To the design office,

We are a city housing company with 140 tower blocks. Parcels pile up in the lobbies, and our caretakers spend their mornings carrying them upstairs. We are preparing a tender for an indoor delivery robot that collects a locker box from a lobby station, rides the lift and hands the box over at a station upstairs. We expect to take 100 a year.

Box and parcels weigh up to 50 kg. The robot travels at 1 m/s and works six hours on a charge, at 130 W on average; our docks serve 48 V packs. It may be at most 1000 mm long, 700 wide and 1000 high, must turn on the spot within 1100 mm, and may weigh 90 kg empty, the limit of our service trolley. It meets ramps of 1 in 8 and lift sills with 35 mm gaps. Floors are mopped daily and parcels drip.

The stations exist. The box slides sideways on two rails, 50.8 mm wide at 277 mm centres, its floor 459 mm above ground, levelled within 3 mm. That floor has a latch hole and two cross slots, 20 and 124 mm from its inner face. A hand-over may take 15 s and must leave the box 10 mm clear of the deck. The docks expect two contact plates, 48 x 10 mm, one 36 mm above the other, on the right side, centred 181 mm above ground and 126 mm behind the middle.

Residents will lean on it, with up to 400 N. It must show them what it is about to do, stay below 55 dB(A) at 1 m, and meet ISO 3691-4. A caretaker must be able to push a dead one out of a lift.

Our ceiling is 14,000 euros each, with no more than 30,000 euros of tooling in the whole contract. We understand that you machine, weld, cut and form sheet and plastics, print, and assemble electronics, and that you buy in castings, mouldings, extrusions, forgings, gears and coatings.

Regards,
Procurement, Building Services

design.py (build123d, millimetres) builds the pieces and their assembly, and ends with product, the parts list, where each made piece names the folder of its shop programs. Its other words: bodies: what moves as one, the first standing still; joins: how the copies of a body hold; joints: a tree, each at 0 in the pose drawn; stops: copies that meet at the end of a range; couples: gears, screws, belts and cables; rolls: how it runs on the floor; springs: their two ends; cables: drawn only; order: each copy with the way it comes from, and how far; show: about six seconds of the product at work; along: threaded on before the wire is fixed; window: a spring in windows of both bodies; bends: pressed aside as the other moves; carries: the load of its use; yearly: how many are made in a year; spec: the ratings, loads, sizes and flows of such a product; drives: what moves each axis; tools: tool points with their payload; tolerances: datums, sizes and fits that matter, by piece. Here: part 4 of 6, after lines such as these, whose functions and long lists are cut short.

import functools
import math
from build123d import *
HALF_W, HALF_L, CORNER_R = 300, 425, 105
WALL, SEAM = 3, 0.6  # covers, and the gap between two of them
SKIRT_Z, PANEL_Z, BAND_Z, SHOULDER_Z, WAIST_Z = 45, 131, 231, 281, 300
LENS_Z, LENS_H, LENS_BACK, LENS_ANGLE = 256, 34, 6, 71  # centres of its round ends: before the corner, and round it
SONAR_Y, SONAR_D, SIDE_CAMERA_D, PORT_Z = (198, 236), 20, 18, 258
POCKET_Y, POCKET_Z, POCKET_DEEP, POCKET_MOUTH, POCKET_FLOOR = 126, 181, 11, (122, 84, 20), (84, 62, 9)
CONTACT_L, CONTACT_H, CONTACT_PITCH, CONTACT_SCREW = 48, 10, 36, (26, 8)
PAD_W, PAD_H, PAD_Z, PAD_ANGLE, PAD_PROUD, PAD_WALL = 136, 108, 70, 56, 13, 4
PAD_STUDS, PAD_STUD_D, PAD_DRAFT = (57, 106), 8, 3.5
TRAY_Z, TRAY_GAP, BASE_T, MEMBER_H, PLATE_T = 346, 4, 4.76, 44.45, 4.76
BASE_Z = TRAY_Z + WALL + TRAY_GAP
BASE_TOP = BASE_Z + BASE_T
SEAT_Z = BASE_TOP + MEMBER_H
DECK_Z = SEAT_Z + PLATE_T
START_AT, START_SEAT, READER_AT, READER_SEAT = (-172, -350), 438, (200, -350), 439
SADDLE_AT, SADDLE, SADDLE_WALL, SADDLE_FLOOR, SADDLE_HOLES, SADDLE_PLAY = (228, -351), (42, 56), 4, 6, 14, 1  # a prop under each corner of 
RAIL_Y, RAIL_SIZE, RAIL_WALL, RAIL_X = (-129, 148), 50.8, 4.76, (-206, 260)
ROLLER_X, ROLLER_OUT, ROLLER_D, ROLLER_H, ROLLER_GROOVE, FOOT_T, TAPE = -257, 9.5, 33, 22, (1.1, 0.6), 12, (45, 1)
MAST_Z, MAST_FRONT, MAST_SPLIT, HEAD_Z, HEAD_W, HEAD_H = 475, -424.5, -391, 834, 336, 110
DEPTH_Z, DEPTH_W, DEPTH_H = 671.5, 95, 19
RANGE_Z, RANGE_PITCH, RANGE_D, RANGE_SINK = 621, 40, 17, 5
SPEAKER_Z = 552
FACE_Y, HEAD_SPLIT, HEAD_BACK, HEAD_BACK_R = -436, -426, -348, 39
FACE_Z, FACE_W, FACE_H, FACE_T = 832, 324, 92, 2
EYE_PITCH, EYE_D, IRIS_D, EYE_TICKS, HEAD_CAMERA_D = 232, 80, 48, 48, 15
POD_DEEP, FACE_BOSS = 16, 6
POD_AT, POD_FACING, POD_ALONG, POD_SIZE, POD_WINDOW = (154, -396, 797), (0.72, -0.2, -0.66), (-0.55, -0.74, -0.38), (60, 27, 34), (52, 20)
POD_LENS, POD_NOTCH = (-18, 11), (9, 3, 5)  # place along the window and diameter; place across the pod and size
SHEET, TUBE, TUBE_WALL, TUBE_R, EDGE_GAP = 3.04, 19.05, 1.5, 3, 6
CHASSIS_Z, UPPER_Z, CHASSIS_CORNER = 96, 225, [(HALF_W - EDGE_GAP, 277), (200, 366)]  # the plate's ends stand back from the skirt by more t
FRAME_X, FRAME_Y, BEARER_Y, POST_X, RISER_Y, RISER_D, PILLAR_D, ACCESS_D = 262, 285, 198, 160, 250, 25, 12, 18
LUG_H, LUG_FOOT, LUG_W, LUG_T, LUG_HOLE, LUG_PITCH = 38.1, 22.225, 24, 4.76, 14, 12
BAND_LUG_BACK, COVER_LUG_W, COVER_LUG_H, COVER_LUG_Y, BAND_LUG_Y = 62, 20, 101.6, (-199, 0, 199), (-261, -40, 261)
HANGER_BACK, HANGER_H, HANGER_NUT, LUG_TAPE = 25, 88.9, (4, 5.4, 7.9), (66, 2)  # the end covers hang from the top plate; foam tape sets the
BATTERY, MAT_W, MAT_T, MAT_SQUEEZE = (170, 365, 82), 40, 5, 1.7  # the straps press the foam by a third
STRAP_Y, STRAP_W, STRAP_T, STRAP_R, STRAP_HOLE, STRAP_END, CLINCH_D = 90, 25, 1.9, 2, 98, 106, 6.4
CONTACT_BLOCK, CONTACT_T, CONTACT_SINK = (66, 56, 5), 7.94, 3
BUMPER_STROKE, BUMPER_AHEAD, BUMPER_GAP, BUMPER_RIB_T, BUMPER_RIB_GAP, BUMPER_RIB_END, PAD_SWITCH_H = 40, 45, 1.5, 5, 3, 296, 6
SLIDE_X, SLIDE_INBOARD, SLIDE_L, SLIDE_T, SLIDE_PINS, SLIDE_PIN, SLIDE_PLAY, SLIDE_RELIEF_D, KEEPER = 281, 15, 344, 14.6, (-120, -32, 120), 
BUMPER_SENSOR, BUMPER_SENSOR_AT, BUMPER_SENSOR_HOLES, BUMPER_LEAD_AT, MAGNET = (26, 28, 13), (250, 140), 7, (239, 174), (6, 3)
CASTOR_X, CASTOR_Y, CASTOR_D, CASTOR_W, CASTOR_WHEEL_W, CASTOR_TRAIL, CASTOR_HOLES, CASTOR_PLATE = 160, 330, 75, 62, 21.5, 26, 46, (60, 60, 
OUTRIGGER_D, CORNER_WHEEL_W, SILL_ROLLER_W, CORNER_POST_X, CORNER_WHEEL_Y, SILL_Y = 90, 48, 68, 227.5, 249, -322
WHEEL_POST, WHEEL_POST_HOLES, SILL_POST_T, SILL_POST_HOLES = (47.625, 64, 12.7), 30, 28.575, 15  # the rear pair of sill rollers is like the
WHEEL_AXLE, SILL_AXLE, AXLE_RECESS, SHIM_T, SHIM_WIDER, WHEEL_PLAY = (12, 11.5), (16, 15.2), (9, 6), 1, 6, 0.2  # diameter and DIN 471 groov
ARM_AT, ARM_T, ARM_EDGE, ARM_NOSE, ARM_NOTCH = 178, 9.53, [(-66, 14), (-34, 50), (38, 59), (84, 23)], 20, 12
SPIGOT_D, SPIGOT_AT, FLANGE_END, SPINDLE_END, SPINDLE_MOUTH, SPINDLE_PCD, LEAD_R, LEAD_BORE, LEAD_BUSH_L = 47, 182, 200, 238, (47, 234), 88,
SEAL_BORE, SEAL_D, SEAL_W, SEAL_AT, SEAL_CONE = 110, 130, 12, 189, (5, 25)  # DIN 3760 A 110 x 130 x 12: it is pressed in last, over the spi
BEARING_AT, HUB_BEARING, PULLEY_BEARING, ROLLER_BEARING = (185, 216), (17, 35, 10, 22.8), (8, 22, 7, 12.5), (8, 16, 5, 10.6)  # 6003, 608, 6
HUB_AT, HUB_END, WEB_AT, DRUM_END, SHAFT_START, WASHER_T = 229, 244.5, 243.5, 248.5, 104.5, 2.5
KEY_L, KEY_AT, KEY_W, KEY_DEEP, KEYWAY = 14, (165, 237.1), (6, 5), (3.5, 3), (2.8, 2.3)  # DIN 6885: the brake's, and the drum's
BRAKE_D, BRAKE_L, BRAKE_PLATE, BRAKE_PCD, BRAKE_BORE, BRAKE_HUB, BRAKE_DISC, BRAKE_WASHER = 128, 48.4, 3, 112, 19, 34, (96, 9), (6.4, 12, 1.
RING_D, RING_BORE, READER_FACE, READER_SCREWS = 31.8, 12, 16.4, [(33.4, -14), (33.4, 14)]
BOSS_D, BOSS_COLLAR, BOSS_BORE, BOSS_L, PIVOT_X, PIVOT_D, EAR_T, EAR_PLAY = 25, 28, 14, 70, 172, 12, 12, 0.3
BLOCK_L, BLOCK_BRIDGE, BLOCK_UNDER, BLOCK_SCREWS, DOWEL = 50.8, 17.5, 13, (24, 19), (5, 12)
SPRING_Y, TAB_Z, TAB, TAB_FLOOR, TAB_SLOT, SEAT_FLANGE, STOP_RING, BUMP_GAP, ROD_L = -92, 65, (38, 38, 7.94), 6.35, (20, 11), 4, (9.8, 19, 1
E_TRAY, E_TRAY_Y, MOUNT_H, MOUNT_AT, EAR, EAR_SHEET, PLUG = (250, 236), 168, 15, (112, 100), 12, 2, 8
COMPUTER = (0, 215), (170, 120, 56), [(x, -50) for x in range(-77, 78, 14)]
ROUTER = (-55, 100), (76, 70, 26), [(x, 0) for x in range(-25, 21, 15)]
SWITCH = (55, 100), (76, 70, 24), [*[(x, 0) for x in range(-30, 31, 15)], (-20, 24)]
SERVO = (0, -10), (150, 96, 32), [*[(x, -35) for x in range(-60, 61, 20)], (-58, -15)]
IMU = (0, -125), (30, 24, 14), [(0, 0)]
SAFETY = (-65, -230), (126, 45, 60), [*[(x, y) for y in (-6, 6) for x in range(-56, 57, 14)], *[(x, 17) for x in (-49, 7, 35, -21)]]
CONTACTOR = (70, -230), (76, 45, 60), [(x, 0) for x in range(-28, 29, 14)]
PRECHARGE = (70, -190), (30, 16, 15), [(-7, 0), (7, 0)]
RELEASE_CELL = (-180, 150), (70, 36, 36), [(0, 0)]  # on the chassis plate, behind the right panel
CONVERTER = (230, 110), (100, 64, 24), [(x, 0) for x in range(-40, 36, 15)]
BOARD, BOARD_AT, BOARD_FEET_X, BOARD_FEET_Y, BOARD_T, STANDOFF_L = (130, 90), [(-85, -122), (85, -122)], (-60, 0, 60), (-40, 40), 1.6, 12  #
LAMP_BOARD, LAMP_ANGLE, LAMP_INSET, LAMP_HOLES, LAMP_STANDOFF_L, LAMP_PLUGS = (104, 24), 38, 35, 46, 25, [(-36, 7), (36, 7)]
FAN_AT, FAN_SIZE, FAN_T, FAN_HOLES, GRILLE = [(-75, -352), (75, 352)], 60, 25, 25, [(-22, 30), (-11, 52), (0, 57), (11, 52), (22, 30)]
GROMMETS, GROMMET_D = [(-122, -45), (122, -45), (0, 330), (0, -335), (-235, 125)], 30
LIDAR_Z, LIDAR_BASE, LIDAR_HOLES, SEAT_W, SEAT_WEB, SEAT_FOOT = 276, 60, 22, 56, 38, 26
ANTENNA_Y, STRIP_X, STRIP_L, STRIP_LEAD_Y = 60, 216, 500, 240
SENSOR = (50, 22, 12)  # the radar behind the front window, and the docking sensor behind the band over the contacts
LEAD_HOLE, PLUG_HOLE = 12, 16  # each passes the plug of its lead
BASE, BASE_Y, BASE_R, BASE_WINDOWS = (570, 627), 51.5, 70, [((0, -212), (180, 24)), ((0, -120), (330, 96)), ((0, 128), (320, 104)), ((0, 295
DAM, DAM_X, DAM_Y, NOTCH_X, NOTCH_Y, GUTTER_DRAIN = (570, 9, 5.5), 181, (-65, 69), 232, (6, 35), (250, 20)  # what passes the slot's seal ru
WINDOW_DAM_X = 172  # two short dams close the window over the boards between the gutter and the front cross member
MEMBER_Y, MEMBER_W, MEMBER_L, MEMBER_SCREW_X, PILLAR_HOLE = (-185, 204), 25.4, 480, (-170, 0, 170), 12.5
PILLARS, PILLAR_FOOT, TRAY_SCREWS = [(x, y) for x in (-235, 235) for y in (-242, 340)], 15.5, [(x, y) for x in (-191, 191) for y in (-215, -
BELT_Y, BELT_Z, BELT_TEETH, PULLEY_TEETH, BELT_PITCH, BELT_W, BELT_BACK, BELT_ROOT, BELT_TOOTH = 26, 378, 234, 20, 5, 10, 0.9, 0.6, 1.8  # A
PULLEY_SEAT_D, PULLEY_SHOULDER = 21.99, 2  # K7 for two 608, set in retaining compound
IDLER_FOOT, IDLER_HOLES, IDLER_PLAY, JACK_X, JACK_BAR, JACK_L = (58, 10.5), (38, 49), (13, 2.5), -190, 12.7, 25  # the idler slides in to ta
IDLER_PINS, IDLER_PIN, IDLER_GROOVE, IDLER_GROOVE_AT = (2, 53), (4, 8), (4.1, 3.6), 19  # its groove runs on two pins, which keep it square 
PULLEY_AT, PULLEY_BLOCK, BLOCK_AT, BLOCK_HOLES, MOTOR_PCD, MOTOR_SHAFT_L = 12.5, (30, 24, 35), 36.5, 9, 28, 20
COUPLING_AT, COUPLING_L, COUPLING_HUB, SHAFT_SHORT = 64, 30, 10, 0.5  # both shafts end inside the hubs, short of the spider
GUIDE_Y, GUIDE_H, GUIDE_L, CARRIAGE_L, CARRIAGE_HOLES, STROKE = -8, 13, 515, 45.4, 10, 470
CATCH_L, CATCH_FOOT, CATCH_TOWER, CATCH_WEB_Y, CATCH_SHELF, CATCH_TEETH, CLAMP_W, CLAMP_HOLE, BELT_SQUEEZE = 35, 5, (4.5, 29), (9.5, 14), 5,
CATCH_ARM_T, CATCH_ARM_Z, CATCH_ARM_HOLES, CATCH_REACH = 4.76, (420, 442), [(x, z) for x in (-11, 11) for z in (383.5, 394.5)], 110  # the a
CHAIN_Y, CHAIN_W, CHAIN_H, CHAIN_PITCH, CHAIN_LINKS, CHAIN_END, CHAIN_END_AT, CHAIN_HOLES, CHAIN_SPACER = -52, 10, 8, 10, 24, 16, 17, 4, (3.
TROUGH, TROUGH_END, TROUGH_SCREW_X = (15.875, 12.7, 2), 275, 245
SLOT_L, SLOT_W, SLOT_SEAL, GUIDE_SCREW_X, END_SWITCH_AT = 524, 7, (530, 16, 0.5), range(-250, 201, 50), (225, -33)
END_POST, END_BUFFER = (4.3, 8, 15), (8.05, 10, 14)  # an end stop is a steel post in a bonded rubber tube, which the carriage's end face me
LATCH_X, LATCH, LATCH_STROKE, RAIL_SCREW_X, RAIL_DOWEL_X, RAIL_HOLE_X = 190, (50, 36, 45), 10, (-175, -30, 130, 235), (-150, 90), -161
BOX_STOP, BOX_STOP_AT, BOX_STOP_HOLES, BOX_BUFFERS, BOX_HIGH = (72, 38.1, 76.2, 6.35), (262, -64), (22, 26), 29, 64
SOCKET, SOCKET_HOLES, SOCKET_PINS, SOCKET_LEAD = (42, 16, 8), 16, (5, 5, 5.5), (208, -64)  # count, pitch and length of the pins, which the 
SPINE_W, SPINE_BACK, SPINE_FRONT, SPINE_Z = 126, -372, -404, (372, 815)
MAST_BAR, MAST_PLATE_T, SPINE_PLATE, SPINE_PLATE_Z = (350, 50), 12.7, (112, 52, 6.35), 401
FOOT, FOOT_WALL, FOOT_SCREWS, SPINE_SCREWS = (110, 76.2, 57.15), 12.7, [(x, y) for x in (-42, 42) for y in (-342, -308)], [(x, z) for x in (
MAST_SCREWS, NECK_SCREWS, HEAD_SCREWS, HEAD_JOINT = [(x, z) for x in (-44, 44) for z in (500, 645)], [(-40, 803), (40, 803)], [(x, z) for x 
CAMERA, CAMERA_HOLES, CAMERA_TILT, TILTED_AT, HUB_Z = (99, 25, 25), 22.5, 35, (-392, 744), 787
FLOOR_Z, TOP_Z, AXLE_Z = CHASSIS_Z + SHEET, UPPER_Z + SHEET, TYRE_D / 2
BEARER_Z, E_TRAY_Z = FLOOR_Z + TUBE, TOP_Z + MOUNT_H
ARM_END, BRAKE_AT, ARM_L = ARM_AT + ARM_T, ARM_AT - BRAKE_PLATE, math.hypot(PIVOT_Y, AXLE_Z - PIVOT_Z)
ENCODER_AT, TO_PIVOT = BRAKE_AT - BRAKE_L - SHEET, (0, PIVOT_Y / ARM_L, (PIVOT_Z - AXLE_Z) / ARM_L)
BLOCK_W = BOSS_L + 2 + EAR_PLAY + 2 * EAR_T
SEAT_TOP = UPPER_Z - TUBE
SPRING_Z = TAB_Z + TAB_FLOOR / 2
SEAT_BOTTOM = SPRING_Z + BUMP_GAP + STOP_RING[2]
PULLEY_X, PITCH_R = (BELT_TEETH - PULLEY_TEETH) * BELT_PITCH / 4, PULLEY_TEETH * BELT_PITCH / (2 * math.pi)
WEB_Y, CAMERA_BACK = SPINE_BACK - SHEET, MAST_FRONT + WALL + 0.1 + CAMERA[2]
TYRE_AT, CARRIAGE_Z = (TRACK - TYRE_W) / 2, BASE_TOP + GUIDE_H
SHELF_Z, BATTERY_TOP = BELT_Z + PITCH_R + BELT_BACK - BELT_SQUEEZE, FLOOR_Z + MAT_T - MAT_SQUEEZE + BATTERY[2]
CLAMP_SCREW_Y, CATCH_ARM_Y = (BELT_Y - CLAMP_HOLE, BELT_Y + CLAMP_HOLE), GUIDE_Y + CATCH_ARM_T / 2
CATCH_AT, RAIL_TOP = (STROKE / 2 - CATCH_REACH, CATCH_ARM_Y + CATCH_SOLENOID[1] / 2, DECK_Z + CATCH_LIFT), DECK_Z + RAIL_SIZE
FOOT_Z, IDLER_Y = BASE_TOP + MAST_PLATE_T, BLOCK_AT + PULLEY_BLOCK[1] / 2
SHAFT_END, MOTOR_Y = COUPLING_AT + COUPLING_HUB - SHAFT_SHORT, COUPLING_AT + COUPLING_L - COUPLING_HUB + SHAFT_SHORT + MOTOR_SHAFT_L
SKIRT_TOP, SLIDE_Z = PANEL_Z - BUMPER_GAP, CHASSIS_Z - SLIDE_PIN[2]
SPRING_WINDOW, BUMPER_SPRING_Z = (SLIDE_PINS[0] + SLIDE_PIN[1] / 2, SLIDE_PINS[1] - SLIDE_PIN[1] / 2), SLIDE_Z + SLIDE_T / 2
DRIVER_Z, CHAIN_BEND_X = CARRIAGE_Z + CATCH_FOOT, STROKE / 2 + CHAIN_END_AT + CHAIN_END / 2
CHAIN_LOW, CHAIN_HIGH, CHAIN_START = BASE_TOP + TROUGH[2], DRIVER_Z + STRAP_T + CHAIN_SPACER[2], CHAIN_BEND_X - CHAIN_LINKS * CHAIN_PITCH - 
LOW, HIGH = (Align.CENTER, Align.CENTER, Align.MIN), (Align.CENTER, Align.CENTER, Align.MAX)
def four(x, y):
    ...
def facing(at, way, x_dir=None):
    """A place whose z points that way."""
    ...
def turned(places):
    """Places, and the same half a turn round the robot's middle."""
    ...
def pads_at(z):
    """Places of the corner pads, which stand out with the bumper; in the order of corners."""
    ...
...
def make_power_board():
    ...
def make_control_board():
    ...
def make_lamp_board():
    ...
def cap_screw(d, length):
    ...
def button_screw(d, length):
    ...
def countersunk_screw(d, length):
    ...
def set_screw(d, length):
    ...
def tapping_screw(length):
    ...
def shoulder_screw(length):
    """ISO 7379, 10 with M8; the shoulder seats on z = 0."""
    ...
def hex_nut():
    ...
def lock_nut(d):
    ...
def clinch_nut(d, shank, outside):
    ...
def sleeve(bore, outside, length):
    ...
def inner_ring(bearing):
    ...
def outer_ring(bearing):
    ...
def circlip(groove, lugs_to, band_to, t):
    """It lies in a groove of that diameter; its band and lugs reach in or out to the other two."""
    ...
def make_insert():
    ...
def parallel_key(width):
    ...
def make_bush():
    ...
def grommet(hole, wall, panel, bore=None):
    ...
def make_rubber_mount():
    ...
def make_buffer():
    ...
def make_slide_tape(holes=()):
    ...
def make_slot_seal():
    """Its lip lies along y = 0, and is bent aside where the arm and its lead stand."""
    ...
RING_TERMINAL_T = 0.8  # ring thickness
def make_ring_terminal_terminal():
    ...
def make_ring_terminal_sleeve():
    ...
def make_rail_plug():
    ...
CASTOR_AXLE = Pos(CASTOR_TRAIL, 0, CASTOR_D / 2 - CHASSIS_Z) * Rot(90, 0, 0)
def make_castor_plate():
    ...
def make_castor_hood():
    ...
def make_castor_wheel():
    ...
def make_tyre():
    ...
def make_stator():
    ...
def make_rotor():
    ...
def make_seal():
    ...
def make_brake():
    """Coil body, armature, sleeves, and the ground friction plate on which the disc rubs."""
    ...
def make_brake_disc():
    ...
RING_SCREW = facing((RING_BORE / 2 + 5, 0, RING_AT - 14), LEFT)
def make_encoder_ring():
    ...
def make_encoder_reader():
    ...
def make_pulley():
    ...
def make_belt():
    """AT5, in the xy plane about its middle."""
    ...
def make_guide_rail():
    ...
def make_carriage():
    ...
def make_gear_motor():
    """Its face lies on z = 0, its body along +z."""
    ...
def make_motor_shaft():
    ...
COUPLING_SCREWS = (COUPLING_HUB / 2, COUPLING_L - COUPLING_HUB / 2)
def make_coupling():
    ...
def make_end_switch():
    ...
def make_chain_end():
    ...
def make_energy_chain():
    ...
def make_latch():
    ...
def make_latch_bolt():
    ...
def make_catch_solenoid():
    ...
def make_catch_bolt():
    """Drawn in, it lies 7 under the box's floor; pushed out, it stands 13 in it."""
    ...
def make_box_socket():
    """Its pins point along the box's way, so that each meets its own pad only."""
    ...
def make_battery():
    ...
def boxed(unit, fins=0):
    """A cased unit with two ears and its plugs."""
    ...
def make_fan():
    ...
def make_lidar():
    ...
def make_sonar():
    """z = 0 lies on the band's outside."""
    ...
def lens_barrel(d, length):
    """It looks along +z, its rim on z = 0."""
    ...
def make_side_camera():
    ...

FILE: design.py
def make_bumper_switch():
    """It lies on the skirt's corner, its z outward."""
    with BuildPart() as switch:
        with Locations((0, 0, PAD_SWITCH_H)):
            Cylinder(8, 9, align=HIGH)
        with Locations((0, 0, -CORNER_R)):
            Cylinder(CORNER_R, 20, rotation=(90, 0, 0), mode=Mode.SUBTRACT)
    return switch.part


def make_bumper_sensor():
    """Its slots set it on the magnet while the bumper rests."""
    with BuildPart() as sensor:
        add(slab(*BUMPER_SENSOR, 2))
        with BuildSketch():
            with GridLocations(0, 2 * BUMPER_SENSOR_HOLES, 1, 2):
                SlotCenterToCenter(4, CLEAR[3], rotation=90)
        extrude(amount=BUMPER_SENSOR[2], mode=Mode.SUBTRACT)
    return sensor.part


def make_pod_camera():
    with BuildPart() as camera:
        add(slab(*POD_WINDOW, POD_DEEP, 2))
        add(Pos(POD_LENS[0], 0, POD_DEEP - 0.6) * sleeve(POD_LENS[1] - 3, POD_LENS[1], 1), mode=Mode.SUBTRACT)
    return camera.part


def make_depth_camera():
    """Its back lies on z = 0."""
    w, h, deep = CAMERA
    with BuildPart() as camera:
        with BuildSketch():
            SlotOverall(w, h)
        extrude(amount=deep)
        with BuildSketch(Plane.XY.offset(deep)):
            SlotOverall(DEPTH_W - 0.6, DEPTH_H - 0.6)
        extrude(amount=2.6)
        for x, d in ((-39, 10), (-15, 15), (19, 10), (38, 8)):  # imagers, projector, colour lens
            with Locations((x, 0, deep + 2.6)):
                Cone(d / 2 - 1.5, d / 2, 1.2, align=HIGH, mode=Mode.SUBTRACT)
        with Locations(*up([(-CAMERA_HOLES, 0), (CAMERA_HOLES, 0)], 0)):
            Hole(1.5, 6.5)
    return camera.part


def make_range_sensor():
    """The front of its board lies on z = 0."""
    with BuildPart() as sensor:
        Box(90, 20, BOARD_T, align=HIGH)
        with Locations(*[(x, 0) for x, _ in RANGE_SCREWS]):
            Hole(1.25)
        with Locations((-RANGE_PITCH / 2, 0, 5), (RANGE_PITCH / 2, 0, 5)):
            add(lens_barrel(RANGE_D - 0.5, 5))
    return sensor.part


def make_speaker():
    return revolved((0, -5), (8, -6), (22, -1), (22, 0), (25, 0), (25, -3), (16, -9), (16, -17), (0, -17))


def make_eye_display():
    """Its flange lies on z = 0, behind the face."""
    r = IRIS_D / 2
    with BuildPart() as display:
        add(revolved((0, WALL + 1.6), (5, WALL + 1.6), (5.5, WALL + 1.2), (11.5, WALL + 1.2), (12, WALL + 0.8), (17.5, WALL + 0.8), (18, WALL + 0.4), (r - 0.1, WALL + 0.4), (r - 0.1, 0), (28, 0), (28, -FACE_BOSS), (0, -FACE_BOSS)))
        with Locations((0, 0, -FACE_BOSS)):
            Box(24, 74, BOARD_T, align=HIGH)
            with Locations((0, -33), (0, 33)):
                Hole(1.25)
    return display.part


def make_eye_glass():
    with BuildPart() as glass:
        with BuildSketch(Plane.XZ):
            with BuildLine():
                Polyline((0, 6.5), (0, 5.5))
                ThreePointArc((0, 5.5), (18, 4.86), (36, 3))
                Polyline((36, 3), (36.9, 3), (36.9, 3.9))
                ThreePointArc((36.9, 3.9), (18, 5.88), (0, 6.5))
            make_face()
        revolve(axis=Axis.Z)
    return glass.part


def make_head_camera():
    long = FACE_T + WALL + FACE_BOSS
    with BuildPart() as camera:
        add(lens_barrel(HEAD_CAMERA_D, long))
        with Locations((0, 0, -long)):
            Box(36, 24, BOARD_T, align=HIGH)
            with Locations((-14, 0), (14, 0)):
                Hole(1.25)
    return camera.part


HUB_PLUGS = range(-45, 46, 15)


def make_head_hub():
    with BuildPart() as hub:
        add(slab(104, 14, 6))
        with Locations(*[(x, 0, 6) for x in HUB_PLUGS]):
            Box(9, 6, 3, align=LOW)
    return hub.part


def operator(*knob):
    """The front of a 22 mm panel device; the panel's outside lies on z = 0."""
    return revolved((0, -13), (11, -13), (11, 0), (14.5, 0), *knob)


def make_stop_button():
    return operator((14.5, 8), (11, 9), (11, 21), (20, 23), (20, 33), (15, 38), (0, 39))


def make_isolator_knob():
    with BuildPart() as knob:
        add(operator((14.5, 8), (12, 10), (0, 10)))
        with Locations((0, 0, 10)):
            Box(7, 24, 12, align=LOW)
    return knob.part


def make_brake_key():
    """The lock, with its key drawn out."""
    with BuildPart() as lock:
        add(operator((14.5, 8), (12, 9), (9.5, 9), (9.5, 11), (0, 11)))
        with Locations((0, 0, 11)):
            Box(2, 8, 10, align=HIGH, mode=Mode.SUBTRACT)
    return lock.part


def make_start_button():
    return operator((14.5, 1), (13.5, 2), (9.5, 2), (9.5, 1.5), (0, 1.5))


CONTACTS_SIZE, ISOLATOR_SIZE = (28, 24, 22), (48, 48, 45)


def switch_block(size):
    """Ring nut and contacts behind a panel device."""
    with BuildPart() as block:
        with Locations((0, 0, -WALL - 0.1)):
            Cylinder(14, 12, align=HIGH)
            Hole(11, 11)
        with Locations((0, 0, -WALL - 12)):
            Box(*size, align=HIGH)
    return block.part


if __name__ == "__main__":
    both = turned([Pos()])
    bracket, lens, pad = make_core_bracket(), make_lens(), make_corner_pad()
    end_skirt, side_skirt, end_band, side_band, core_cover = make_end_skirt(), make_side_skirt(), make_end_band(), make_side_band(), make_core_cover()
    lower, upper = FLOOR_Z + TUBE / 2, UPPER_Z - TUBE / 2
    lengthwise, shim_at = Rot(0, 0, 90), SHIM_T + WHEEL_PLAY
    corner_sides = [p * Pos(0, 0, WHEEL_POST[2]) for p in OUTRIGGERS]
    pins = [hub * Pos(ARM_L, 0, PIVOT_X + BLOCK_W / 2) * Rot(180, 0, 0) for hub in HUBS]
    bosses = [hub * Pos(ARM_L, 0, PIVOT_X - BOSS_L / 2) for hub in HUBS]
    rod_end = SEAT_BOTTOM - ROD_L
    roller_bearings = [p * Pos(0, 0, z) for p in ROLLERS for z in (1, ROLLER_H - 4)]
    pulley_bearings = [p * Pos(0, 0, z) for p in PULLEYS for z in (BLOCK_AT + PULLEY_SHOULDER, COLLAR_AT - PULLEY_BEARING[2])]
    hub_bearings = [hub * Pos(0, 0, z) for hub in HUBS for z in BEARING_AT]
    carriage = Pos(STROKE / 2, 0, CARRIAGE_Z)
    motor_bracket = facing((PULLEY_X, MOTOR_Y, BASE_TOP), BEHIND, RIGHT)
    level_camera = facing((0, CAMERA_BACK, DEPTH_Z), AHEAD, LEFT)
    floor_of_pocket = POCKET_AT * Pos(0, 0, -POCKET_DEEP)
    catch_arm = facing((STROKE / 2, CATCH_ARM_Y, 0), AHEAD, LEFT)

    def copies(places, shape):
        return [place * shape for place in places]

    def under(places, points, z):
        """Screw heads on the low side of a part, at points of each place."""
        return [place * p for place in places for p in up(points, z)]

    def shims(sides, axle, width):
        return copies([p * Pos(0, 0, z) for p in sides for z in (0, clip_at(width) - SHIM_T)], sleeve(axle[0] + 0.1, axle[0] + SHIM_WIDER, SHIM_T))

    assembly = Compound(children=[
        Pos(0, 0, CHASSIS_Z) * make_chassis_plate(),  # Chassis plate-1
        *copies([Pos(0, s * FRAME_Y, z) for z in (lower, upper) for s in (-1, 1)], make_cross_tube()),  # Cross tube
        *copies([Pos(s * FRAME_X, 0, lower) * lengthwise for s in (-1, 1)], make_side_tube()),  # Side tube
        *copies([Pos(0, s * BEARER_Y, lower) for s in (-1, 1)], make_bearer()),  # Bearer
        *copies([Pos(s * POST_X, 0, upper) * lengthwise for s in (-1, 1)], make_upper_rail()),  # Upper rail
        *copies([p * Rot(0, 90, 0) for p in down(four(POST_X, FRAME_Y), (lower + upper) / 2)], make_post()),  # Post
        *copies([p * lengthwise for p in down(STUBS, lower)], make_stub_tube()),  # Stub tube
        *copies([Pos(s * POST_X, y, SEAT_TOP) for s in (-1, 1) for y in SLEEVES_Y], make_rail_sleeve()),  # Rail sleeve
        *copies(CASTOR_AT, make_castor_plate()),  # Castor plate
        *copies(CASTOR_AT, make_castor_hood()),  # Castor hood
        *copies([p * CASTOR_AXLE * Rot(a, 0, 0) for p in CASTOR_AT for a in (0, 180)], make_castor_wheel()),  # Castor wheel
        *copies(down(CASTOR_SCREWS, FLOOR_Z), cap_screw(5, 12)),  # Castor screw
        *copies(up(CASTOR_SCREWS, CHASSIS_Z - CASTOR_PLATE[2]), lock_nut(5)),  # Castor nut
        *copies(OUTRIGGERS, make_wheel_post()),  # Wheel post
        *copies(SILLS, make_sill_post()),  # Sill post
        *copies(down(POST_SCREWS, FLOOR_Z), cap_screw(5, 12)),  # Post screw
        *copies(OUTRIGGERS, make_wheel_axle()),  # Wheel axle
        *copies(SILLS, make_sill_axle()),  # Sill axle
        *shims(corner_sides, WHEEL_AXLE, CORNER_WHEEL_W),  # Wheel shim
        *shims(SILL_SIDES, SILL_AXLE, SILL_ROLLER_W),  # Sill shim
        *copies([p * Pos(0, 0, shim_at) for p in corner_sides], make_corner_wheel()),  # Corner wheel
        *copies([p * Pos(0, 0, shim_at) for p in SILL_SIDES], make_sill_roller()),  # Sill roller
        *copies([p * Pos(0, 0, clip_at(CORNER_WHEEL_W) + 0.05) for p in corner_sides], circlip(WHEEL_AXLE[1], 18, 14.6, 1)),  # Wheel circlip
        *copies([p * Pos(0, 0, clip_at(SILL_ROLLER_W) + 0.05) for p in SILL_SIDES], circlip(SILL_AXLE[1], 22.6, 19.6, 1)),  # Sill circlip

        *copies(PIVOTS, make_pivot_block()),  # Pivot block
        *copies(down(PIVOT_DOWELS, FLOOR_Z - DOWEL[1]), revolved(*bar_profile(*DOWEL))),  # Pivot dowel
        *copies(down(PIVOT_SCREWS, FLOOR_Z), cap_screw(6, 20)),  # Pivot block screw
        *copies(pins, make_pivot_pin()),  # Pivot pin
        *copies([p * Pos(0, 0, GROOVE_AT + 0.05) for p in pins], circlip(11.5, 18, 14.6, 1)),  # Pin circlip
        *copies([hub * Pos(0, 0, ARM_AT) for hub in HUBS], make_arm_plate()),  # Arm plate
        *copies(bosses, make_arm_boss()),  # Arm boss
        *copies([p * end for p in bosses for end in (Rot(180, 0, 0), Pos(0, 0, BOSS_L))], make_bush()),  # Bush
        *copies([p * Rot(0, 0, a) for p, a in zip(down(SPRINGS, TAB_Z), (180, 0))], make_spring_tab()),  # Spring tab
        *copies(down(SPRINGS, SEAT_BOTTOM), make_spring_seat()),  # Spring seat
        *copies(down(SPRINGS, UPPER_Z), cap_screw(8, 35)),  # Seat screw
        *copies(down(SPRINGS, SPRING_Z), make_spring()),  # Spring
        *copies(down(SPRINGS, SEAT_BOTTOM - STOP_RING[2]) + down(SPRINGS, rod_end + 2), make_stop_ring()),  # Stop ring
        *copies(down(SPRINGS, rod_end), sleeve(10.5, 20, 2)),  # Rod washer
        *copies(up(SPRINGS, SEAT_BOTTOM), shoulder_screw(ROD_L)),  # Spring rod
        *copies(SPINDLES, make_spindle()),  # Spindle
        *copies(under(HUBS, SPINDLE_SCREWS, ARM_AT), countersunk_screw(5, 20)),  # Spindle screw
        *copies([p * Pos(LEAD_R, 0, FLANGE_END - LEAD_BUSH_L) for p in SPINDLES], sleeve(5, LEAD_BORE + 1.2, LEAD_BUSH_L)),  # Lead bush
        *copies(SPINDLES, make_stator()),  # Stator
        *copies(hub_bearings, outer_ring(HUB_BEARING)),  # Hub bearing outer
        *copies(hub_bearings, inner_ring(HUB_BEARING)),  # Hub bearing inner
        *copies([p * Pos(0, 0, HUB_BEARING[2]) for p in hub_bearings[::2]], make_outer_spacer()),  # Outer spacer
        *copies([p * Pos(0, 0, HUB_BEARING[2]) for p in hub_bearings[::2]], make_inner_spacer()),  # Inner spacer
        *copies([hub * Pos(0, 0, CLIP_AT + 0.05) for hub in HUBS], circlip(37, 26.5, 31, 1.5)),  # Bore circlip
        *copies([hub * Pos(0, 0, CLIP_AT) for hub in HUBS], make_hub_spacer()),  # Hub spacer
        *copies(HUBS, make_axle()),  # Axle
        *copies([hub * KEYS[1] for hub in HUBS], parallel_key(KEY_W[1])),  # Key
        *copies([hub * KEYS[0] for hub in HUBS], parallel_key(KEY_W[0])),  # Disc key
        *copies(HUBS, make_drum()),  # Drum
        *copies(HUBS, make_rotor()),  # Rotor
        *copies([hub * Pos(0, 0, SEAL_AT) for hub in HUBS], make_seal()),  # Hub seal
        *copies(HUBS, make_tyre()),  # Tyre
        *copies([hub * Pos(0, 0, HUB_END) for hub in HUBS], make_end_washer()),  # End washer
        *copies([hub * Pos(0, 0, HUB_END + WASHER_T) for hub in HUBS], button_screw(6, 16)),  # Hub screw with thread lock
        *copies(HUBS, make_brake()),  # Brake
        *copies(HUBS, make_brake_disc()),  # Brake disc
        *copies([hub * Pos(0, 0, ENCODER_AT) for hub in HUBS], make_encoder_plate()),  # Encoder plate
        *copies(under(HUBS, BRAKE_SCREWS, ENCODER_AT), sleeve(*BRAKE_WASHER)),  # Brake washer
        *copies(under(HUBS, BRAKE_SCREWS, ENCODER_AT - BRAKE_WASHER[2]), cap_screw(6, 65)),  # Brake screw
        *copies(HUBS, make_encoder_ring()),  # Encoder ring
        *copies([hub * RING_SCREW for hub in HUBS], set_screw(3, 5)),  # Ring set screw
        *copies(HUBS, make_encoder_reader()),  # Encoder reader
        *copies(under(HUBS, READER_SCREWS, ENCODER_AT - 6.8), cap_screw(3, 10)),  # Reader screw
        *copies([Pos(0, s * STRAP_Y, FLOOR_Z) for s in (-1, 1)], make_battery_mat()),  # Battery mat
        *copies([facing((0, s * (BEARER_Y - TUBE / 2), lower), (0, -s, 0), LEFT) for s in (-1, 1)], make_battery_pad()),  # Battery pad
        Pos(0, 0, BATTERY_TOP - BATTERY[2]) * make_battery(),  # Battery-1
        *copies([Pos(0, s * STRAP_Y, FLOOR_Z) for s in (-1, 1)], make_battery_strap()),  # Battery strap
        *copies(down(STRAP_SCREWS, FLOOR_Z + STRAP_T), clinch_nut(5, CLINCH_D, 8.7)),  # Strap nut
        *copies(up(STRAP_SCREWS, CHASSIS_Z), cap_screw(5, 8)),  # Strap screw
        *copies(down(BUMPER_HOLES, CHASSIS_Z), grommet(ACCESS_D, 3, SHEET)),  # Bumper grommet
        Pos(0, 0, UPPER_Z) * make_top_plate(),  # Top plate-1
        *copies(down(RISERS, TOP_Z), make_riser()),  # Riser
        *copies(up(RISERS, SEAT_TOP), cap_screw(8, 40)),  # Riser bolt
        *copies(down(SHOULDER_SCREWS, TOP_Z), make_pillar()),  # Pillar
        *copies(up(SHOULDER_SCREWS, UPPER_Z) + down(SHOULDER_SCREWS, WAIST_Z + LUG_T), cap_screw(4, 14)),  # Pillar screw
        *copies(down(GROMMETS, UPPER_Z), grommet(GROMMET_D, 3, SHEET)),  # Grommet
        *copies(down(BOARD_SCREWS, UPPER_Z), sleeve(3, 4.2, STANDOFF_L)),  # Board standoff
        *copies(down(LAMP_SCREWS, UPPER_Z), sleeve(3, 4.2, LAMP_STANDOFF_L)),  # Lamp standoff
        Pos(*BOARD_AT[0], UPPER_Z + STANDOFF_L) * make_power_board(),  # Power board-1
        Pos(*BOARD_AT[1], UPPER_Z + STANDOFF_L) * make_control_board(),  # Control board-1
        *copies([p * Pos(0, 0, LAMP_STANDOFF_L) for p in LAMPS], make_lamp_board()),  # Lamp board
        *copies(down(BOARD_SCREWS, UPPER_Z + STANDOFF_L + BOARD_T) + down(LAMP_SCREWS, UPPER_Z + LAMP_STANDOFF_L + BOARD_T), cap_screw(3, 6)),  # Board screw
        Pos(*SERVO[0], TOP_Z) * boxed(SERVO),  # Servo drive-1
        Pos(*SAFETY[0], TOP_Z) * boxed(SAFETY),  # Safety controller-1
        Pos(*CONTACTOR[0], TOP_Z) * boxed(CONTACTOR),  # Contactor-1
        Pos(*PRECHARGE[0], TOP_Z) * boxed(PRECHARGE),  # Precharge resistor-1
        Pos(*RELEASE_CELL[0], FLOOR_Z) * boxed(RELEASE_CELL),  # Release cell-1
        IMU_AT * boxed(IMU),  # Inertial unit-1
        CONVERTERS[0] * boxed(CONVERTER, 20),  # Converter 24 V-1
        CONVERTERS[1] * boxed(CONVERTER, 20),  # Converter 12 V-1
        *copies(down(UNIT_SCREWS, TOP_Z + EAR_SHEET) + down(TRAY_UNIT_SCREWS, E_TRAY_Z + SHEET + EAR_SHEET) + down(CELL_SCREWS, FLOOR_Z + EAR_SHEET), cap_screw(3, 5)),  # Unit screw with thread lock
        *copies(down(FAN_AT, TOP_Z), make_fan()),  # Fan
        *copies(down(FAN_SCREWS, TOP_Z + FAN_T), cap_screw(4, 35)),  # Fan screw
        *copies(up(FAN_SCREWS, UPPER_Z), lock_nut(4)),  # Fan nut
        *copies(down(MOUNTS, TOP_Z), make_rubber_mount()),  # Rubber mount
        *copies(up(MOUNTS, UPPER_Z) + down(MOUNTS, E_TRAY_Z + SHEET), cap_screw(4, 8)),  # Mount screw
        Pos(0, 0, E_TRAY_Z) * make_electronics_tray(),  # Electronics tray-1
        Pos(*COMPUTER[0], E_TRAY_Z + SHEET) * boxed(COMPUTER, 95),  # Computer-1
        Pos(*ROUTER[0], E_TRAY_Z + SHEET) * boxed(ROUTER),  # Router-1
        Pos(*SWITCH[0], E_TRAY_Z + SHEET) * boxed(SWITCH),  # Network switch-1
        *copies(LIDARS, make_lidar_seat()),  # Lidar seat
        *copies(LIDARS, make_lidar()),  # Lidar
        *copies(under(LIDARS, four(LIDAR_HOLES, LIDAR_HOLES), -SHEET), cap_screw(3, 8)),  # Lidar screw
        *copies(down(LIDAR_SEAT_SCREWS, TOP_Z + SHEET), cap_screw(3, 6)),  # Lidar seat screw
        *copies(COVER_LUGS, make_cover_lug()),  # Cover lug
        *copies([p * Pos(0, COVER_LUG_H - LUG_TAPE[0] / 2) for p in COVER_LUGS], slab(COVER_LUG_W, *LUG_TAPE)),  # Lug tape
        *copies(HANGERS, make_cover_hanger()),  # Cover hanger
        *copies(down(HANGER_SCREWS, TOP_Z), clinch_nut(*HANGER_NUT)),  # Hanger nut
        *copies(up(HANGER_SCREWS, UPPER_Z - LUG_T), cap_screw(4, 12)),  # Hanger screw
        *copies(BAND_LUGS, make_band_lug()),  # Band lug
        *copies(up(COVER_SCREWS, CHASSIS_Z), countersunk_screw(4, 8)),  # Cover screw
        *copies(up(BAND_SCREWS, UPPER_Z), cap_screw(4, 8)),  # Band screw
        *copies(turned([Pos(0, -BUMPER_AHEAD, 0)]), end_skirt),  # End skirt
        *copies(both[::-1], side_skirt),  # Side skirt
        *copies(pads_at(PAD_Z), pad),  # Corner pad
        *copies(pads_at(sum(PAD_STUDS) / 2), make_bumper_switch()),  # Bumper switch
        *copies(turned([Pos(0, 0, SKIRT_TOP - BUMPER_RIB_T)]), make_bumper_rib()),  # Bumper rib
        *copies(SLIDES, make_bumper_slide()),  # Bumper slide
        *copies([p * MAGNET_AT for p in SLIDES], revolved(*bar_profile(*MAGNET, 0.15))),  # Bumper magnet
        *copies([facing((s * SLIDE_X, SPRING_WINDOW[0], BUMPER_SPRING_Z), BEHIND) for s in (-1, 1)], make_bumper_spring()),  # Bumper spring
        *copies(down(SLIDE_SCREWS, SLIDE_Z), sleeve(*SLIDE_PIN)),  # Slide sleeve
        *copies(down(mirrored([(SLIDE_X, 0)]), SLIDE_Z - SHEET), make_slide_keeper()),  # Slide keeper
        *copies(up(SLIDE_SCREWS, SLIDE_Z - SHEET), cap_screw(4, 25)),  # Keeper screw
        *copies(up(mirrored([BUMPER_SENSOR_AT]), CHASSIS_Z), make_bumper_sensor()),  # Bumper sensor
        *copies(up(BUMPER_SENSOR_SCREWS, CHASSIS_Z - BUMPER_SENSOR[2]), cap_screw(3, 16)),  # Sensor screw
        Pos() * make_front_cover(),  # Front cover-1
        Pos() * make_front_window(),  # Front window-1
        RADAR_AT * slab(*SENSOR),  # Radar-1
        DOCKING_AT * slab(*SENSOR),  # Docking sensor-1
        both[1] * make_rear_cover(),  # Rear cover-1
        both[1] * make_switch_well(),  # Switch well-1
        POCKET_AT * make_right_panel(),  # Right panel-1
        floor_of_pocket * make_contact_block(),  # Contact block-1
        *copies([floor_of_pocket * p for p in down(CONTACTS, CONTACT_BLOCK[2] - CONTACT_SINK)], make_contact()),  # Contact
        *copies([floor_of_pocket * p for p in down(CONTACTS, 0)], make_terminal_bush()),  # Terminal bush
        *copies(under([floor_of_pocket], CONTACTS, TERMINAL_END), make_ring_terminal_terminal()),  # Ring terminal
        *copies(under([floor_of_pocket], CONTACTS, TERMINAL_END), make_ring_terminal_sleeve()),  # Terminal sleeve
        *copies(under([floor_of_pocket], CONTACTS, TERMINAL_END - RING_TERMINAL_T), cap_screw(3, 12)),  # Terminal screw
        *copies([floor_of_pocket * p for p in down(four(*CONTACT_SCREW), CONTACT_BLOCK[2])], countersunk_screw(3, 12)),  # Block screw
        *copies(under([floor_of_pocket], four(*CONTACT_SCREW), -WALL), hex_nut()),  # Block nut
        on_side(1, 0, (PANEL_Z + BAND_Z - SEAM) / 2, WALL) * make_left_panel(),  # Left panel-1
        *copies(PANEL_PORTS[:2], make_stop_button()),  # Stop button
        *copies(PANEL_PORTS[:2], switch_block(CONTACTS_SIZE)),  # Stop contacts
        PANEL_PORTS[2] * make_isolator_knob(),  # Isolator knob-1
        PANEL_PORTS[2] * switch_block(ISOLATOR_SIZE),  # Isolator-1
        PANEL_PORTS[3] * make_start_button(),  # Start button-1
        PANEL_PORTS[3] * switch_block(CONTACTS_SIZE),  # Start contacts-1
        PANEL_PORTS[4] * make_brake_key(),  # Brake key-1
        PANEL_PORTS[4] * switch_block(CONTACTS_SIZE),  # Key contacts-1
        *copies(both, end_band),  # End band
        *copies(turned([Pos(), Pos(0, 0, 2 * LENS_Z) * Rot(0, 180, 0)]), lens),  # Lens
        *copies([on_side(s, 0, PORT_Z, WALL) for s in (-1, 1)], side_band),  # Side band
        *copies([on_side(s, y, PORT_Z) for s in (-1, 1) for y in (-SONAR_Y[1], -SONAR_Y[0], *SONAR_Y)], make_sonar()),  # Sonar
        *copies([on_side(s, 0, PORT_Z) for s in (-1, 1)], make_side_camera()),  # Side camera
        *copies([on_side(s, ANTENNA_Y, PORT_Z + 10, WALL + 1.2) for s in (-1, 1)], slab(70, 16, 1.2)),  # Antenna
        Pos() * make_shoulder(),  # Shoulder-1
        *copies(down(spots(LIDARS, 0, 0, 0), WAIST_Z), make_lidar_gasket()),  # Lidar gasket
        *copies(CORE_BRACKETS, bracket),  # Core bracket
        *copies(both, core_cover),  # Core cover
        *copies(core_screws(), button_screw(3, 6)),  # Core screw
        Pos(0, 0, BASE_Z) * make_deck_base(),  # Deck base-1
        *copies(down(RISERS[2:], BASE_TOP), cap_screw(8, 20)),  # Base screw
        *copies(down(STRIP_LEADS, BASE_Z), grommet(LEAD_HOLE, 1.5, BASE_T)),  # Lead grommet
        Pos() * make_deck_tray(),  # Deck tray-1
        *copies([Pos(0, y, BASE_TOP) for y in DAM_Y] + [Pos(s * DAM_X, BASE_Y, TRAY_Z + WALL) * lengthwise for s in (-1, 1)], make_gutter_dam()),  # Gutter dam
        *copies([Pos(s * WINDOW_DAM_X, sum(WINDOW_DAM_Y) / 2, BASE_TOP) * lengthwise for s in (-1, 1)], make_window_dam()),  # Window dam
        *copies(down(TRAY_SCREWS, BASE_Z - TRAY_GAP), sleeve(4.3, 10, TRAY_GAP)),  # Tray spacer
        *copies(up(TRAY_SCREWS, TRAY_Z), button_screw(4, 12)),  # Tray screw
        *copies([Pos(s * STRIP_X, 0, TRAY_Z - 1.5) * lengthwise for s in (-1, 1)], slab(STRIP_L, 8, 1.5)),  # Light strip
        Pos(0, GUIDE_Y, BASE_TOP) * make_guide_rail(),  # Guide rail-1
        *copies(down([(x, GUIDE_Y) for x in GUIDE_SCREW_X], BASE_TOP + 3.5), cap_screw(3, 8)),  # Guide screw
        Pos(STROKE / 2, GUIDE_Y, BASE_TOP) * make_carriage(),  # Carriage-1
        carriage * make_catch(),  # Catch-1
        *copies([carriage * p for p in down(CARRIAGE_SCREWS[2:], CATCH_FOOT)], cap_screw(3, 8)),  # Catch screw
        Pos(STROKE / 2, 0, DRIVER_Z) * make_chain_driver(),  # Chain driver-1
        *copies([carriage * p for p in down(CARRIAGE_SCREWS[:2], CATCH_FOOT + STRAP_T)], button_screw(3, 10)),  # Driver screw
        Pos(0, CHAIN_Y, BASE_TOP) * make_chain_trough(),  # Chain trough-1
        Pos(TROUGH_SCREW_X, CHAIN_Y, CHAIN_LOW) * countersunk_screw(3, 6),  # Trough screw-1
        CHAIN_ENDS[0] * make_energy_chain(),  # Energy chain-1
        CHAIN_ENDS[1] * make_chain_end(),  # Energy chain end-1
        *copies(down(CHAIN_SCREWS, CHAIN_LOW + CHAIN_H - 3), cap_screw(3, 12)),  # Chain screw
        *copies(down(DRIVER_SCREWS, DRIVER_Z + STRAP_T), sleeve(*CHAIN_SPACER)),  # Chain spacer
        *copies(down(DRIVER_SCREWS, CHAIN_HIGH + CHAIN_H - 3), cap_screw(3, 20)),  # Chain end screw
        catch_arm * make_catch_arm(),  # Catch arm-1
        *copies([catch_arm * p for p in down(CATCH_ARM_HOLES, CATCH_ARM_T + CATCH_TOWER[0])], cap_screw(4, 10)),  # Arm screw
        Pos(*CATCH_AT) * make_catch_solenoid(),  # Catch solenoid-1
        Pos(*CATCH_AT) * make_catch_bolt(),  # Catch bolt-1
        *copies([catch_arm * p for p in down(CATCH_SOLENOID_HOLES, CATCH_ARM_T)], cap_screw(4, 12)),  # Solenoid screw
        Pos(STROKE / 2, 0, SHELF_Z) * make_belt_clamp(),  # Belt clamp-1
        *copies(down([(STROKE / 2, y) for y in CLAMP_SCREW_Y], SHELF_Z + STRAP_T), button_screw(3, 8)),  # Clamp screw
        *copies(down(BUFFERS, BASE_TOP), sleeve(*END_POST)),  # End stop post
        *copies(down(BUFFERS, BASE_TOP), sleeve(*END_BUFFER)),  # End stop buffer
        *copies(down(BUFFERS, BASE_TOP + END_POST[2]), cap_screw(4, 20)),  # End stop screw

        *copies([STOP_FACE * Pos(s * BOX_BUFFERS, 0) for s in (-1, 1)], make_buffer()),  # Buffer
        *copies(down(END_SWITCHES, BASE_TOP), make_end_switch()),  # End switch
        *copies(down(END_SWITCH_SCREWS, BASE_TOP + 10), cap_screw(3, 14)),  # End switch screw
        PULLEYS[0] * Pos(0, 0, BLOCK_AT) * make_pulley_block(),  # Pulley block-1
        PULLEYS[1] * Pos(0, 0, BLOCK_AT) * make_idler_block(),  # Idler block-1
        *copies(down(IDLER_DOWELS, BASE_Z), revolved(*bar_profile(*IDLER_PIN, 0.4))),  # Idler dowel
        *copies(down(IDLER_SCREWS, BASE_TOP + IDLER_FOOT[1]), sleeve(4.3, 9, 0.8)),  # Idler washer
        *copies(down(IDLER_SCREWS, BASE_TOP + IDLER_FOOT[1] + 0.8), cap_screw(4, 16)),  # Idler screw
        Pos(JACK_X, IDLER_Y, BASE_TOP) * make_jack_block(),  # Jack block-1
        facing((IDLER_FOOT[0] - PULLEY_X + JACK_L, IDLER_Y, BASE_TOP + IDLER_FOOT[1] / 2), LEFT) * set_screw(5, JACK_L),  # Jack screw-1
        *copies(up(PULLEY_BLOCK_SCREWS, BASE_Z), button_screw(4, 12)),  # Pulley block screw
        *copies(pulley_bearings, outer_ring(PULLEY_BEARING)),  # Pulley bearing outer
        *copies(pulley_bearings, inner_ring(PULLEY_BEARING)),  # Pulley bearing inner
        *copies(PULLEYS, make_pulley_shaft()),  # Pulley shaft
        *copies([p * Pos(0, 0, BLOCK_AT - 3) for p in PULLEYS], sleeve(8.2, 12, 3 + PULLEY_SHOULDER)),  # Pulley spacer
        *copies([p * Pos(0, 0, PULLEY_BEARING[2]) for p in pulley_bearings[::2]], sleeve(18.5, 21.8, 8)),  # Bearing spacer
        *copies([p * Pos(0, 0, PULLEY_AT) for p in PULLEYS], make_pulley()),  # Pulley
        facing((0, BELT_Y, BELT_Z), AHEAD, LEFT) * make_belt(),  # Belt-1
        PULLEYS[0] * Pos(0, 0, COUPLING_AT) * make_coupling(),  # Coupling-1
        *copies([p * facing((9, 0, z), LEFT) for p, z in [(p, SHAFT_FLATS[0]) for p in PULLEYS] + [(PULLEYS[0], COUPLING_AT + z) for z in COUPLING_SCREWS]], set_screw(4, 6)),  # Set screw
        motor_bracket * make_motor_bracket(),  # Motor bracket-1
        *copies(down(MOTOR_BRACKET_SCREWS, BASE_TOP + LUG_T), cap_screw(4, 10)),  # Bracket screw
        PULLEYS[0] * Pos(0, 0, MOTOR_Y) * make_gear_motor(),  # Gear motor-1
        PULLEYS[0] * Pos(0, 0, MOTOR_Y) * make_motor_shaft(),  # Motor shaft-1
        *copies(under(PULLEYS[:1], MOTOR_SCREWS, MOTOR_Y - LUG_T), cap_screw(3, 10)),  # Motor screw
        *copies([Pos(0, y, BASE_TOP + MEMBER_H / 2) for y in MEMBER_Y], make_cross_member()),  # Cross member
        *copies(down(MEMBER_SCREWS, BASE_TOP + WALL), make_deck_pillar()),  # Deck pillar
        *copies(down(PILLARS, BASE_TOP), make_corner_pillar()),  # Corner pillar
        *copies(up(PILLARS + MEMBER_SCREWS, BASE_Z), button_screw(6, 16)),  # Member screw
        Pos() * make_deck_shell(),  # Deck shell-1
        Pos(*READER_AT, READER_SEAT) * revolved((0, 0), (25, 0), (25, 2), (24, 3), (0, 3)),  # Card reader-1
        Pos(0, 0, SEAT_Z) * make_deck_plate(),  # Deck plate-1
        *copies(down(MEMBER_SCREWS + PILLARS, DECK_Z), countersunk_screw(6, 16)),  # Deck screw
        *copies([Pos(0, GUIDE_Y, SEAT_Z - SLOT_SEAL[2] / 2) * Rot(a, 0, 0) for a in (180, 0)], make_slot_seal()),  # Slot seal
        Pos(0, RAIL_Y[0], DECK_Z) * make_front_rail(),  # Front rail-1
        Pos(0, RAIL_Y[1], DECK_Z) * make_rear_rail(),  # Rear rail-1
        *copies([Pos(RAIL_X[0], y, DECK_Z) for y in RAIL_Y], make_rail_nose()),  # Rail nose
        *copies(up(NOSE_SCREWS, SEAT_Z), cap_screw(4, 25)),  # Nose screw
        Pos(0, RAIL_Y[0], RAIL_TOP) * make_slide_tape([(12.5, [(LATCH_X, 0)])]),  # Front slide tape-1
        Pos(0, RAIL_Y[1], RAIL_TOP) * make_slide_tape(),  # Rear slide tape-1
        *copies([facing((RAIL_X[1], y, DECK_Z + RAIL_SIZE / 2), LEFT, UP) for y in RAIL_Y], make_rail_plug()),  # Rail plug
        *copies(down(RAIL_DOWELS, SEAT_Z), revolved(*bar_profile(*DOWEL))),  # Rail dowel
        *copies(up(RAIL_SCREWS, SEAT_Z), cap_screw(4, 10)),  # Rail screw
        *copies([ROLLERS[0] * Rot(180, 0, 0), ROLLERS[1] * Pos(0, 0, -FOOT_T)], make_roller_foot()),  # Roller foot
        *copies(up(ROLLER_FOOT_SCREWS, SEAT_Z), cap_screw(5, 16)),  # Fitting screw
        *copies([p * Pos(0, 0, 1) for p in ROLLERS], make_roller()),  # Roller
        *copies(roller_bearings, outer_ring(ROLLER_BEARING)),  # Roller bearing outer
        *copies(roller_bearings, inner_ring(ROLLER_BEARING)),  # Roller bearing inner
        *copies(ROLLERS, sleeve(8.1, 10.5, 1)),  # Roller shim
        *copies(ROLLERS, make_roller_pin()),  # Roller pin
        *copies(up(spots(ROLLERS, 0, 0, 0), SEAT_Z), cap_screw(5, 30)),  # Roller screw
        STOP_AT * make_box_stop(),  # Box stop-1
        *copies(up(BOX_STOP_SCREWS, SEAT_Z), button_screw(5, 12)),  # Stop screw
        Pos(LATCH_X, RAIL_Y[0], DECK_Z) * make_latch(),  # Latch-1
        Pos(LATCH_X, RAIL_Y[0], DECK_Z) * make_latch_bolt(),  # Latch bolt-1
        Pos(LATCH_X, RAIL_Y[0], SEAT_Z) * sleeve(3, PLUG_HOLE + 1.2, PLATE_T),  # Latch bush-1
        STOP_FACE * make_box_socket(),  # Box socket-1
        *copies(under([STOP_FACE], [(-SOCKET_HOLES, 0), (SOCKET_HOLES, 0)], -BOX_STOP[3]), cap_screw(3, 12)),  # Socket screw
        Pos(*SOCKET_LEAD, SEAT_Z) * grommet(PLUG_HOLE, 1.2, PLATE_T, 4.2),  # Socket grommet-1
        *copies(up(LATCH_SCREWS, SEAT_Z), cap_screw(4, 12)),  # Deck unit screw
        Pos(0, 0, BASE_TOP) * make_mast_plate(),  # Mast plate-1
        *copies(down(RISERS[:2], FOOT_Z), cap_screw(8, 35)),  # Mast plate screw
        Pos() * make_right_saddle(),  # Right saddle-1
        Pos() * make_left_saddle(),  # Left saddle-1
        *copies(down(SADDLE_SCREWS, FOOT_Z + SADDLE_FLOOR), cap_screw(4, 14)),  # Saddle screw
        on_mast(SPINE_BACK, FOOT_Z).location * make_mast_foot(),  # Mast foot-1
        *copies(up(FOOT_SCREWS, BASE_TOP), cap_screw(6, 25)),  # Foot screw
        on_mast(SPINE_BACK).location * make_spine(),  # Spine-1
        on_mast(WEB_Y).location * make_spine_plate(),  # Spine plate-1
        *copies(across(SPINE_SCREWS, WEB_Y - SPINE_PLATE[2], AHEAD), cap_screw(6, 20)),  # Spine screw
        *copies([level_camera, TILTED], make_depth_camera()),  # Depth camera
        *copies(across([(s * CAMERA_HOLES, DEPTH_Z) for s in (-1, 1)], WEB_Y, AHEAD), sleeve(3.2, 8, WEB_Y - CAMERA_BACK)),  # Camera spacer
        *copies(across([(s * CAMERA_HOLES, DEPTH_Z) for s in (-1, 1)], SPINE_BACK, BEHIND), cap_screw(3, 30)),  # Level camera screw
        *copies(under([TILTED], [(-CAMERA_HOLES, 0), (CAMERA_HOLES, 0)], -2.5), cap_screw(3, 8)),  # Tilted camera screw
        Pos() * make_camera_hood(),  # Camera hood-1
        Pos() * make_mast_front(),  # Mast front-1
        Pos() * make_mast_rear(),  # Mast rear-1
        on_mast(MAST_FRONT + WALL + RANGE_SINK, RANGE_Z).location * make_range_sensor(),  # Range sensor-1
        on_mast(MAST_FRONT + WALL, SPEAKER_Z).location * make_speaker(),  # Speaker-1
        *copies(across(MAST_SCREWS, WEB_Y, BEHIND) + across(NECK_SCREWS, SPINE_BACK, AHEAD) + across(HEAD_SCREWS, HEAD_JOINT - 0.3, BEHIND), make_insert()),  # Insert
        *copies(across(MAST_SCREWS, SPINE_BACK + 4, BEHIND), cap_screw(4, 14)),  # Mast screw
        *copies(across(NECK_SCREWS, WEB_Y, AHEAD) + across(HEAD_SCREWS, HEAD_JOINT + 4, BEHIND), cap_screw(4, 10)),  # Head screw
        on_mast(WEB_Y, HUB_Z).location * make_head_hub(),  # Head hub-1
        Pos() * make_head_shell(),  # Head shell-1
        *copies([p * Pos(0, 0, -POD_DEEP) for p in PODS], make_pod_camera()),  # Pod camera
        Pos() * make_face_shell(),  # Face shell-1
        on_mast(FACE_Y + FACE_T, FACE_Z).location * make_face_window(),  # Face window-1
        *copies(EYES, make_eye_bezel()),  # Eye bezel
        *copies(EYES, make_eye_glass()),  # Eye glass
        *copies([p * Pos(0, 0, -WALL) for p in EYES], make_eye_display()),  # Eye display
        on_mast(FACE_Y, FACE_Z).location * make_head_camera(),  # Head camera-1
        *copies(across(RANGE_SCREWS, MAST_FRONT + WALL + RANGE_SINK + BOARD_T, BEHIND) + across(FACE_SCREWS, FACE_Y + FACE_T + WALL + FACE_BOSS + BOARD_T, BEHIND), tapping_screw(6.5)),  # Tapping screw
    ])


def named(name, *numbers):
    return [f"{name}-{k}" for k in numbers or (1,)]


def every(name, count):
    return named(name, *range(1, count + 1))


def joined(kind, these, those):
    """Each of these to its fellow among those; several share one in turn."""
    return [[a, those[i * len(those) // len(these)], kind] for i, a in enumerate(these)]


def put(what, way=UP, travel=60, **more):
    return {"put": [what] if isinstance(what, str) else what, "from": list(way), "travel": travel, **more}


def group(name, first, steps, way, travel):
    """Built aside, then brought in."""
    return [{"group": name, "steps": [{"put": [first] if isinstance(first, str) else first}, *steps]}, put("@" + name, way, travel)]


def back(way):
    return tuple(-v for v in way)


def out_of(place):
    return tuple(round(v, 4) for v in Plane(place).z_dir)


def thread(d, start, end, male=False):
    return {"male": male, "d": d, "pitch": {3: 0.5, 4: 0.7, 8: 1.25, 22: 1.5}[d], "from": list(start), "to": list(end)}


def tapped(d, points, z0, z1):
    return [thread(d, (x, y, z0), (x, y, z1)) for x, y in points]


def unit(name, finish, material, grams, threads=None, **more):
    return {"bought": name, "finish": finish, "material": material, "grams": grams, **({"threads": threads} if threads else {}), **more}


ALU, ALU_SHEET, STEEL, SHAFT_STEEL, POM = "aluminium 6061-T6", "aluminium 5052-H32", "mild steel S235", "steel C45", "acetal (POM)"
WHITE, BLACK, DARK, GREY = "#f4f2ee plastic", "#0c0c0e plastic", "#17181a paint", "#8a8d90 plastic"
MADE = [
    ("ABS", WHITE, "End skirt, Side skirt, Front cover, Rear cover, Right panel, Left panel, Deck tray, Deck shell, Bumper rib, Bumper slide"),
    ("ABS V0", WHITE, "Contact block"),
    ("ABS", "#b9bbbd paint", "Shoulder"),
    ("acrylic", BLACK, "End band, Side band, Face window"),
    ("acrylic", "#c8141c plastic", "Lens"),
    ("resin", "#bdb8b8 plastic", "Front window"),
    ("PA12", "#f4f2ee paint", "Mast front, Mast rear, Head shell, Face shell"),
    ("PA12", DARK, "Camera hood, Switch well"),
    ("PA12", WHITE, "Right saddle, Left saddle"),
    ("rubber EPDM", "#a39c94 rubber", "Corner pad"),
    ("rubber NBR", "black rubber", "Stop ring"),
    ("rubber EPDM", "black rubber", "Lidar gasket"),
    ("foam", "black rubber", "Battery mat, Battery pad, Gutter dam, Window dam"),
    (POM, WHITE, "Corner wheel, Sill roller"),
    (POM, BLACK, "Roller, Rail nose"),
    (STEEL, DARK, "Chassis plate, Cross tube, Side tube, Bearer, Upper rail, Post, Stub tube, Rail sleeve, Catch arm"),
    (STEEL, "zinc steel", "Battery strap, Arm plate, Arm boss, Spring tab, Encoder plate, Belt clamp, Chain driver"),
    (SHAFT_STEEL, "steel", "Inner spacer, Hub spacer"),
    (SHAFT_STEEL, "zinc steel", "Pivot pin, End washer, Wheel axle, Sill axle"),
    (SHAFT_STEEL, "blackened steel", "Roller pin, Axle, Pulley shaft"),
    ("spring steel", "steel", "Spring, Bumper spring"),
    ("brass C360", "nickel", "Contact, Terminal bush"),
    (ALU_SHEET, "aluminium", "Top plate, Electronics tray, Lidar seat, Core cover, Spine, Slide keeper"),
    (ALU, "aluminium", "Riser, Pillar, Cover lug, Band lug, Core bracket, Wheel post, Sill post, Pivot block, Spring seat, Spindle, Outer spacer, Deck base, Cross member, Deck pillar, Corner pillar, Deck plate, "
                       "Pulley block, Idler block, Jack block, Motor bracket, Catch, Mast plate, Mast foot, Spine plate, Eye bezel, Cover hanger, Chain trough"),
    (ALU, DARK, "Front rail, Rear rail, Roller foot, Drum, Box stop"),
    ("FR4", "green plastic", "Power board, Control board, Lamp board"),
]
STANDARD = {
    "ISO4762 M3x5": "Unit screw with thread lock", "ISO4762 M3x6": "Board screw, Lidar seat screw", "ISO4762 M3x8": "Lidar screw, Guide screw, Catch screw, Tilted camera screw",
    "ISO4762 M3x10": "Reader screw, Motor screw", "ISO4762 M3x12": "Terminal screw, Socket screw, Chain screw", "ISO4762 M3x14": "End switch screw", "ISO4762 M3x30": "Level camera screw", "ISO4762 M4x8": "Mount screw, Band screw",
    "ISO4762 M4x10": "Head screw, Bracket screw, Rail screw, Arm screw", "ISO4762 M4x12": "Deck unit screw, Solenoid screw, Hanger screw", "ISO4762 M4x14": "Pillar screw, Mast screw, Saddle screw", "ISO4762 M4x16": "Idler screw", "ISO4762 M4x20": "End stop screw", "ISO4762 M4x35": "Fan screw",
    "ISO4762 M5x8": "Strap screw", "ISO4762 M5x12": "Castor screw, Post screw", "ISO4762 M5x16": "Fitting screw", "ISO4762 M3x16": "Sensor screw", "ISO4762 M3x20": "Chain end screw", "ISO4762 M4x25": "Keeper screw, Nose screw",
    "ISO4762 M5x30": "Roller screw", "ISO4762 M6x65": "Brake screw", "ISO4762 M6x20": "Pivot block screw, Spine screw", "ISO4762 M6x25": "Foot screw",
    "ISO4762 M8x20": "Base screw", "ISO4762 M8x35": "Seat screw, Mast plate screw", "ISO4762 M8x40": "Riser bolt",
    "ISO7380 M3x6": "Core screw", "ISO7380 M3x8": "Clamp screw", "ISO7380 M4x12": "Tray screw, Pulley block screw", "ISO7380 M6x16": "Hub screw with thread lock, Member screw",
    "ISO7380 M3x10": "Driver screw", "ISO7380 M5x12": "Stop screw", "ISO10642 M3x6": "Trough screw", "ISO10642 M4x8": "Cover screw", "ISO10642 M5x20": "Spindle screw",
    "ISO10642 M3x12": "Block screw", "ISO10642 M6x16": "Deck screw", "ISO4026 M3x5": "Ring set screw", "ISO4026 M4x6": "Set screw", "ISO4026 M5x25": "Jack screw", "TAPPING 2.2x6.5": "Tapping screw",
    "ISO4032 M3": "Block nut", "ISO10511 M4": "Fan nut", "ISO7040 M5": "Castor nut", "CLINCH M5": "Strap nut", "INSERT M4x8": "Insert", "STANDOFF M3x12": "Board standoff", "STANDOFF M3x25": "Lamp standoff",
    "ISO7089 M4": "Idler washer", "ISO7089 M6": "Brake washer", "ISO7089 M10": "Rod washer", "ISO2338 5x12": "Rail dowel, Pivot dowel", "ISO2338 4x8": "Idler dowel", "CLINCH M4": "Hanger nut", "MAGNET 6x3": "Bumper magnet",
    "BEARING 6003": "Hub bearing outer, Hub bearing inner", "BEARING 608": "Pulley bearing outer, Pulley bearing inner", "BEARING 688": "Roller bearing outer, Roller bearing inner",
}
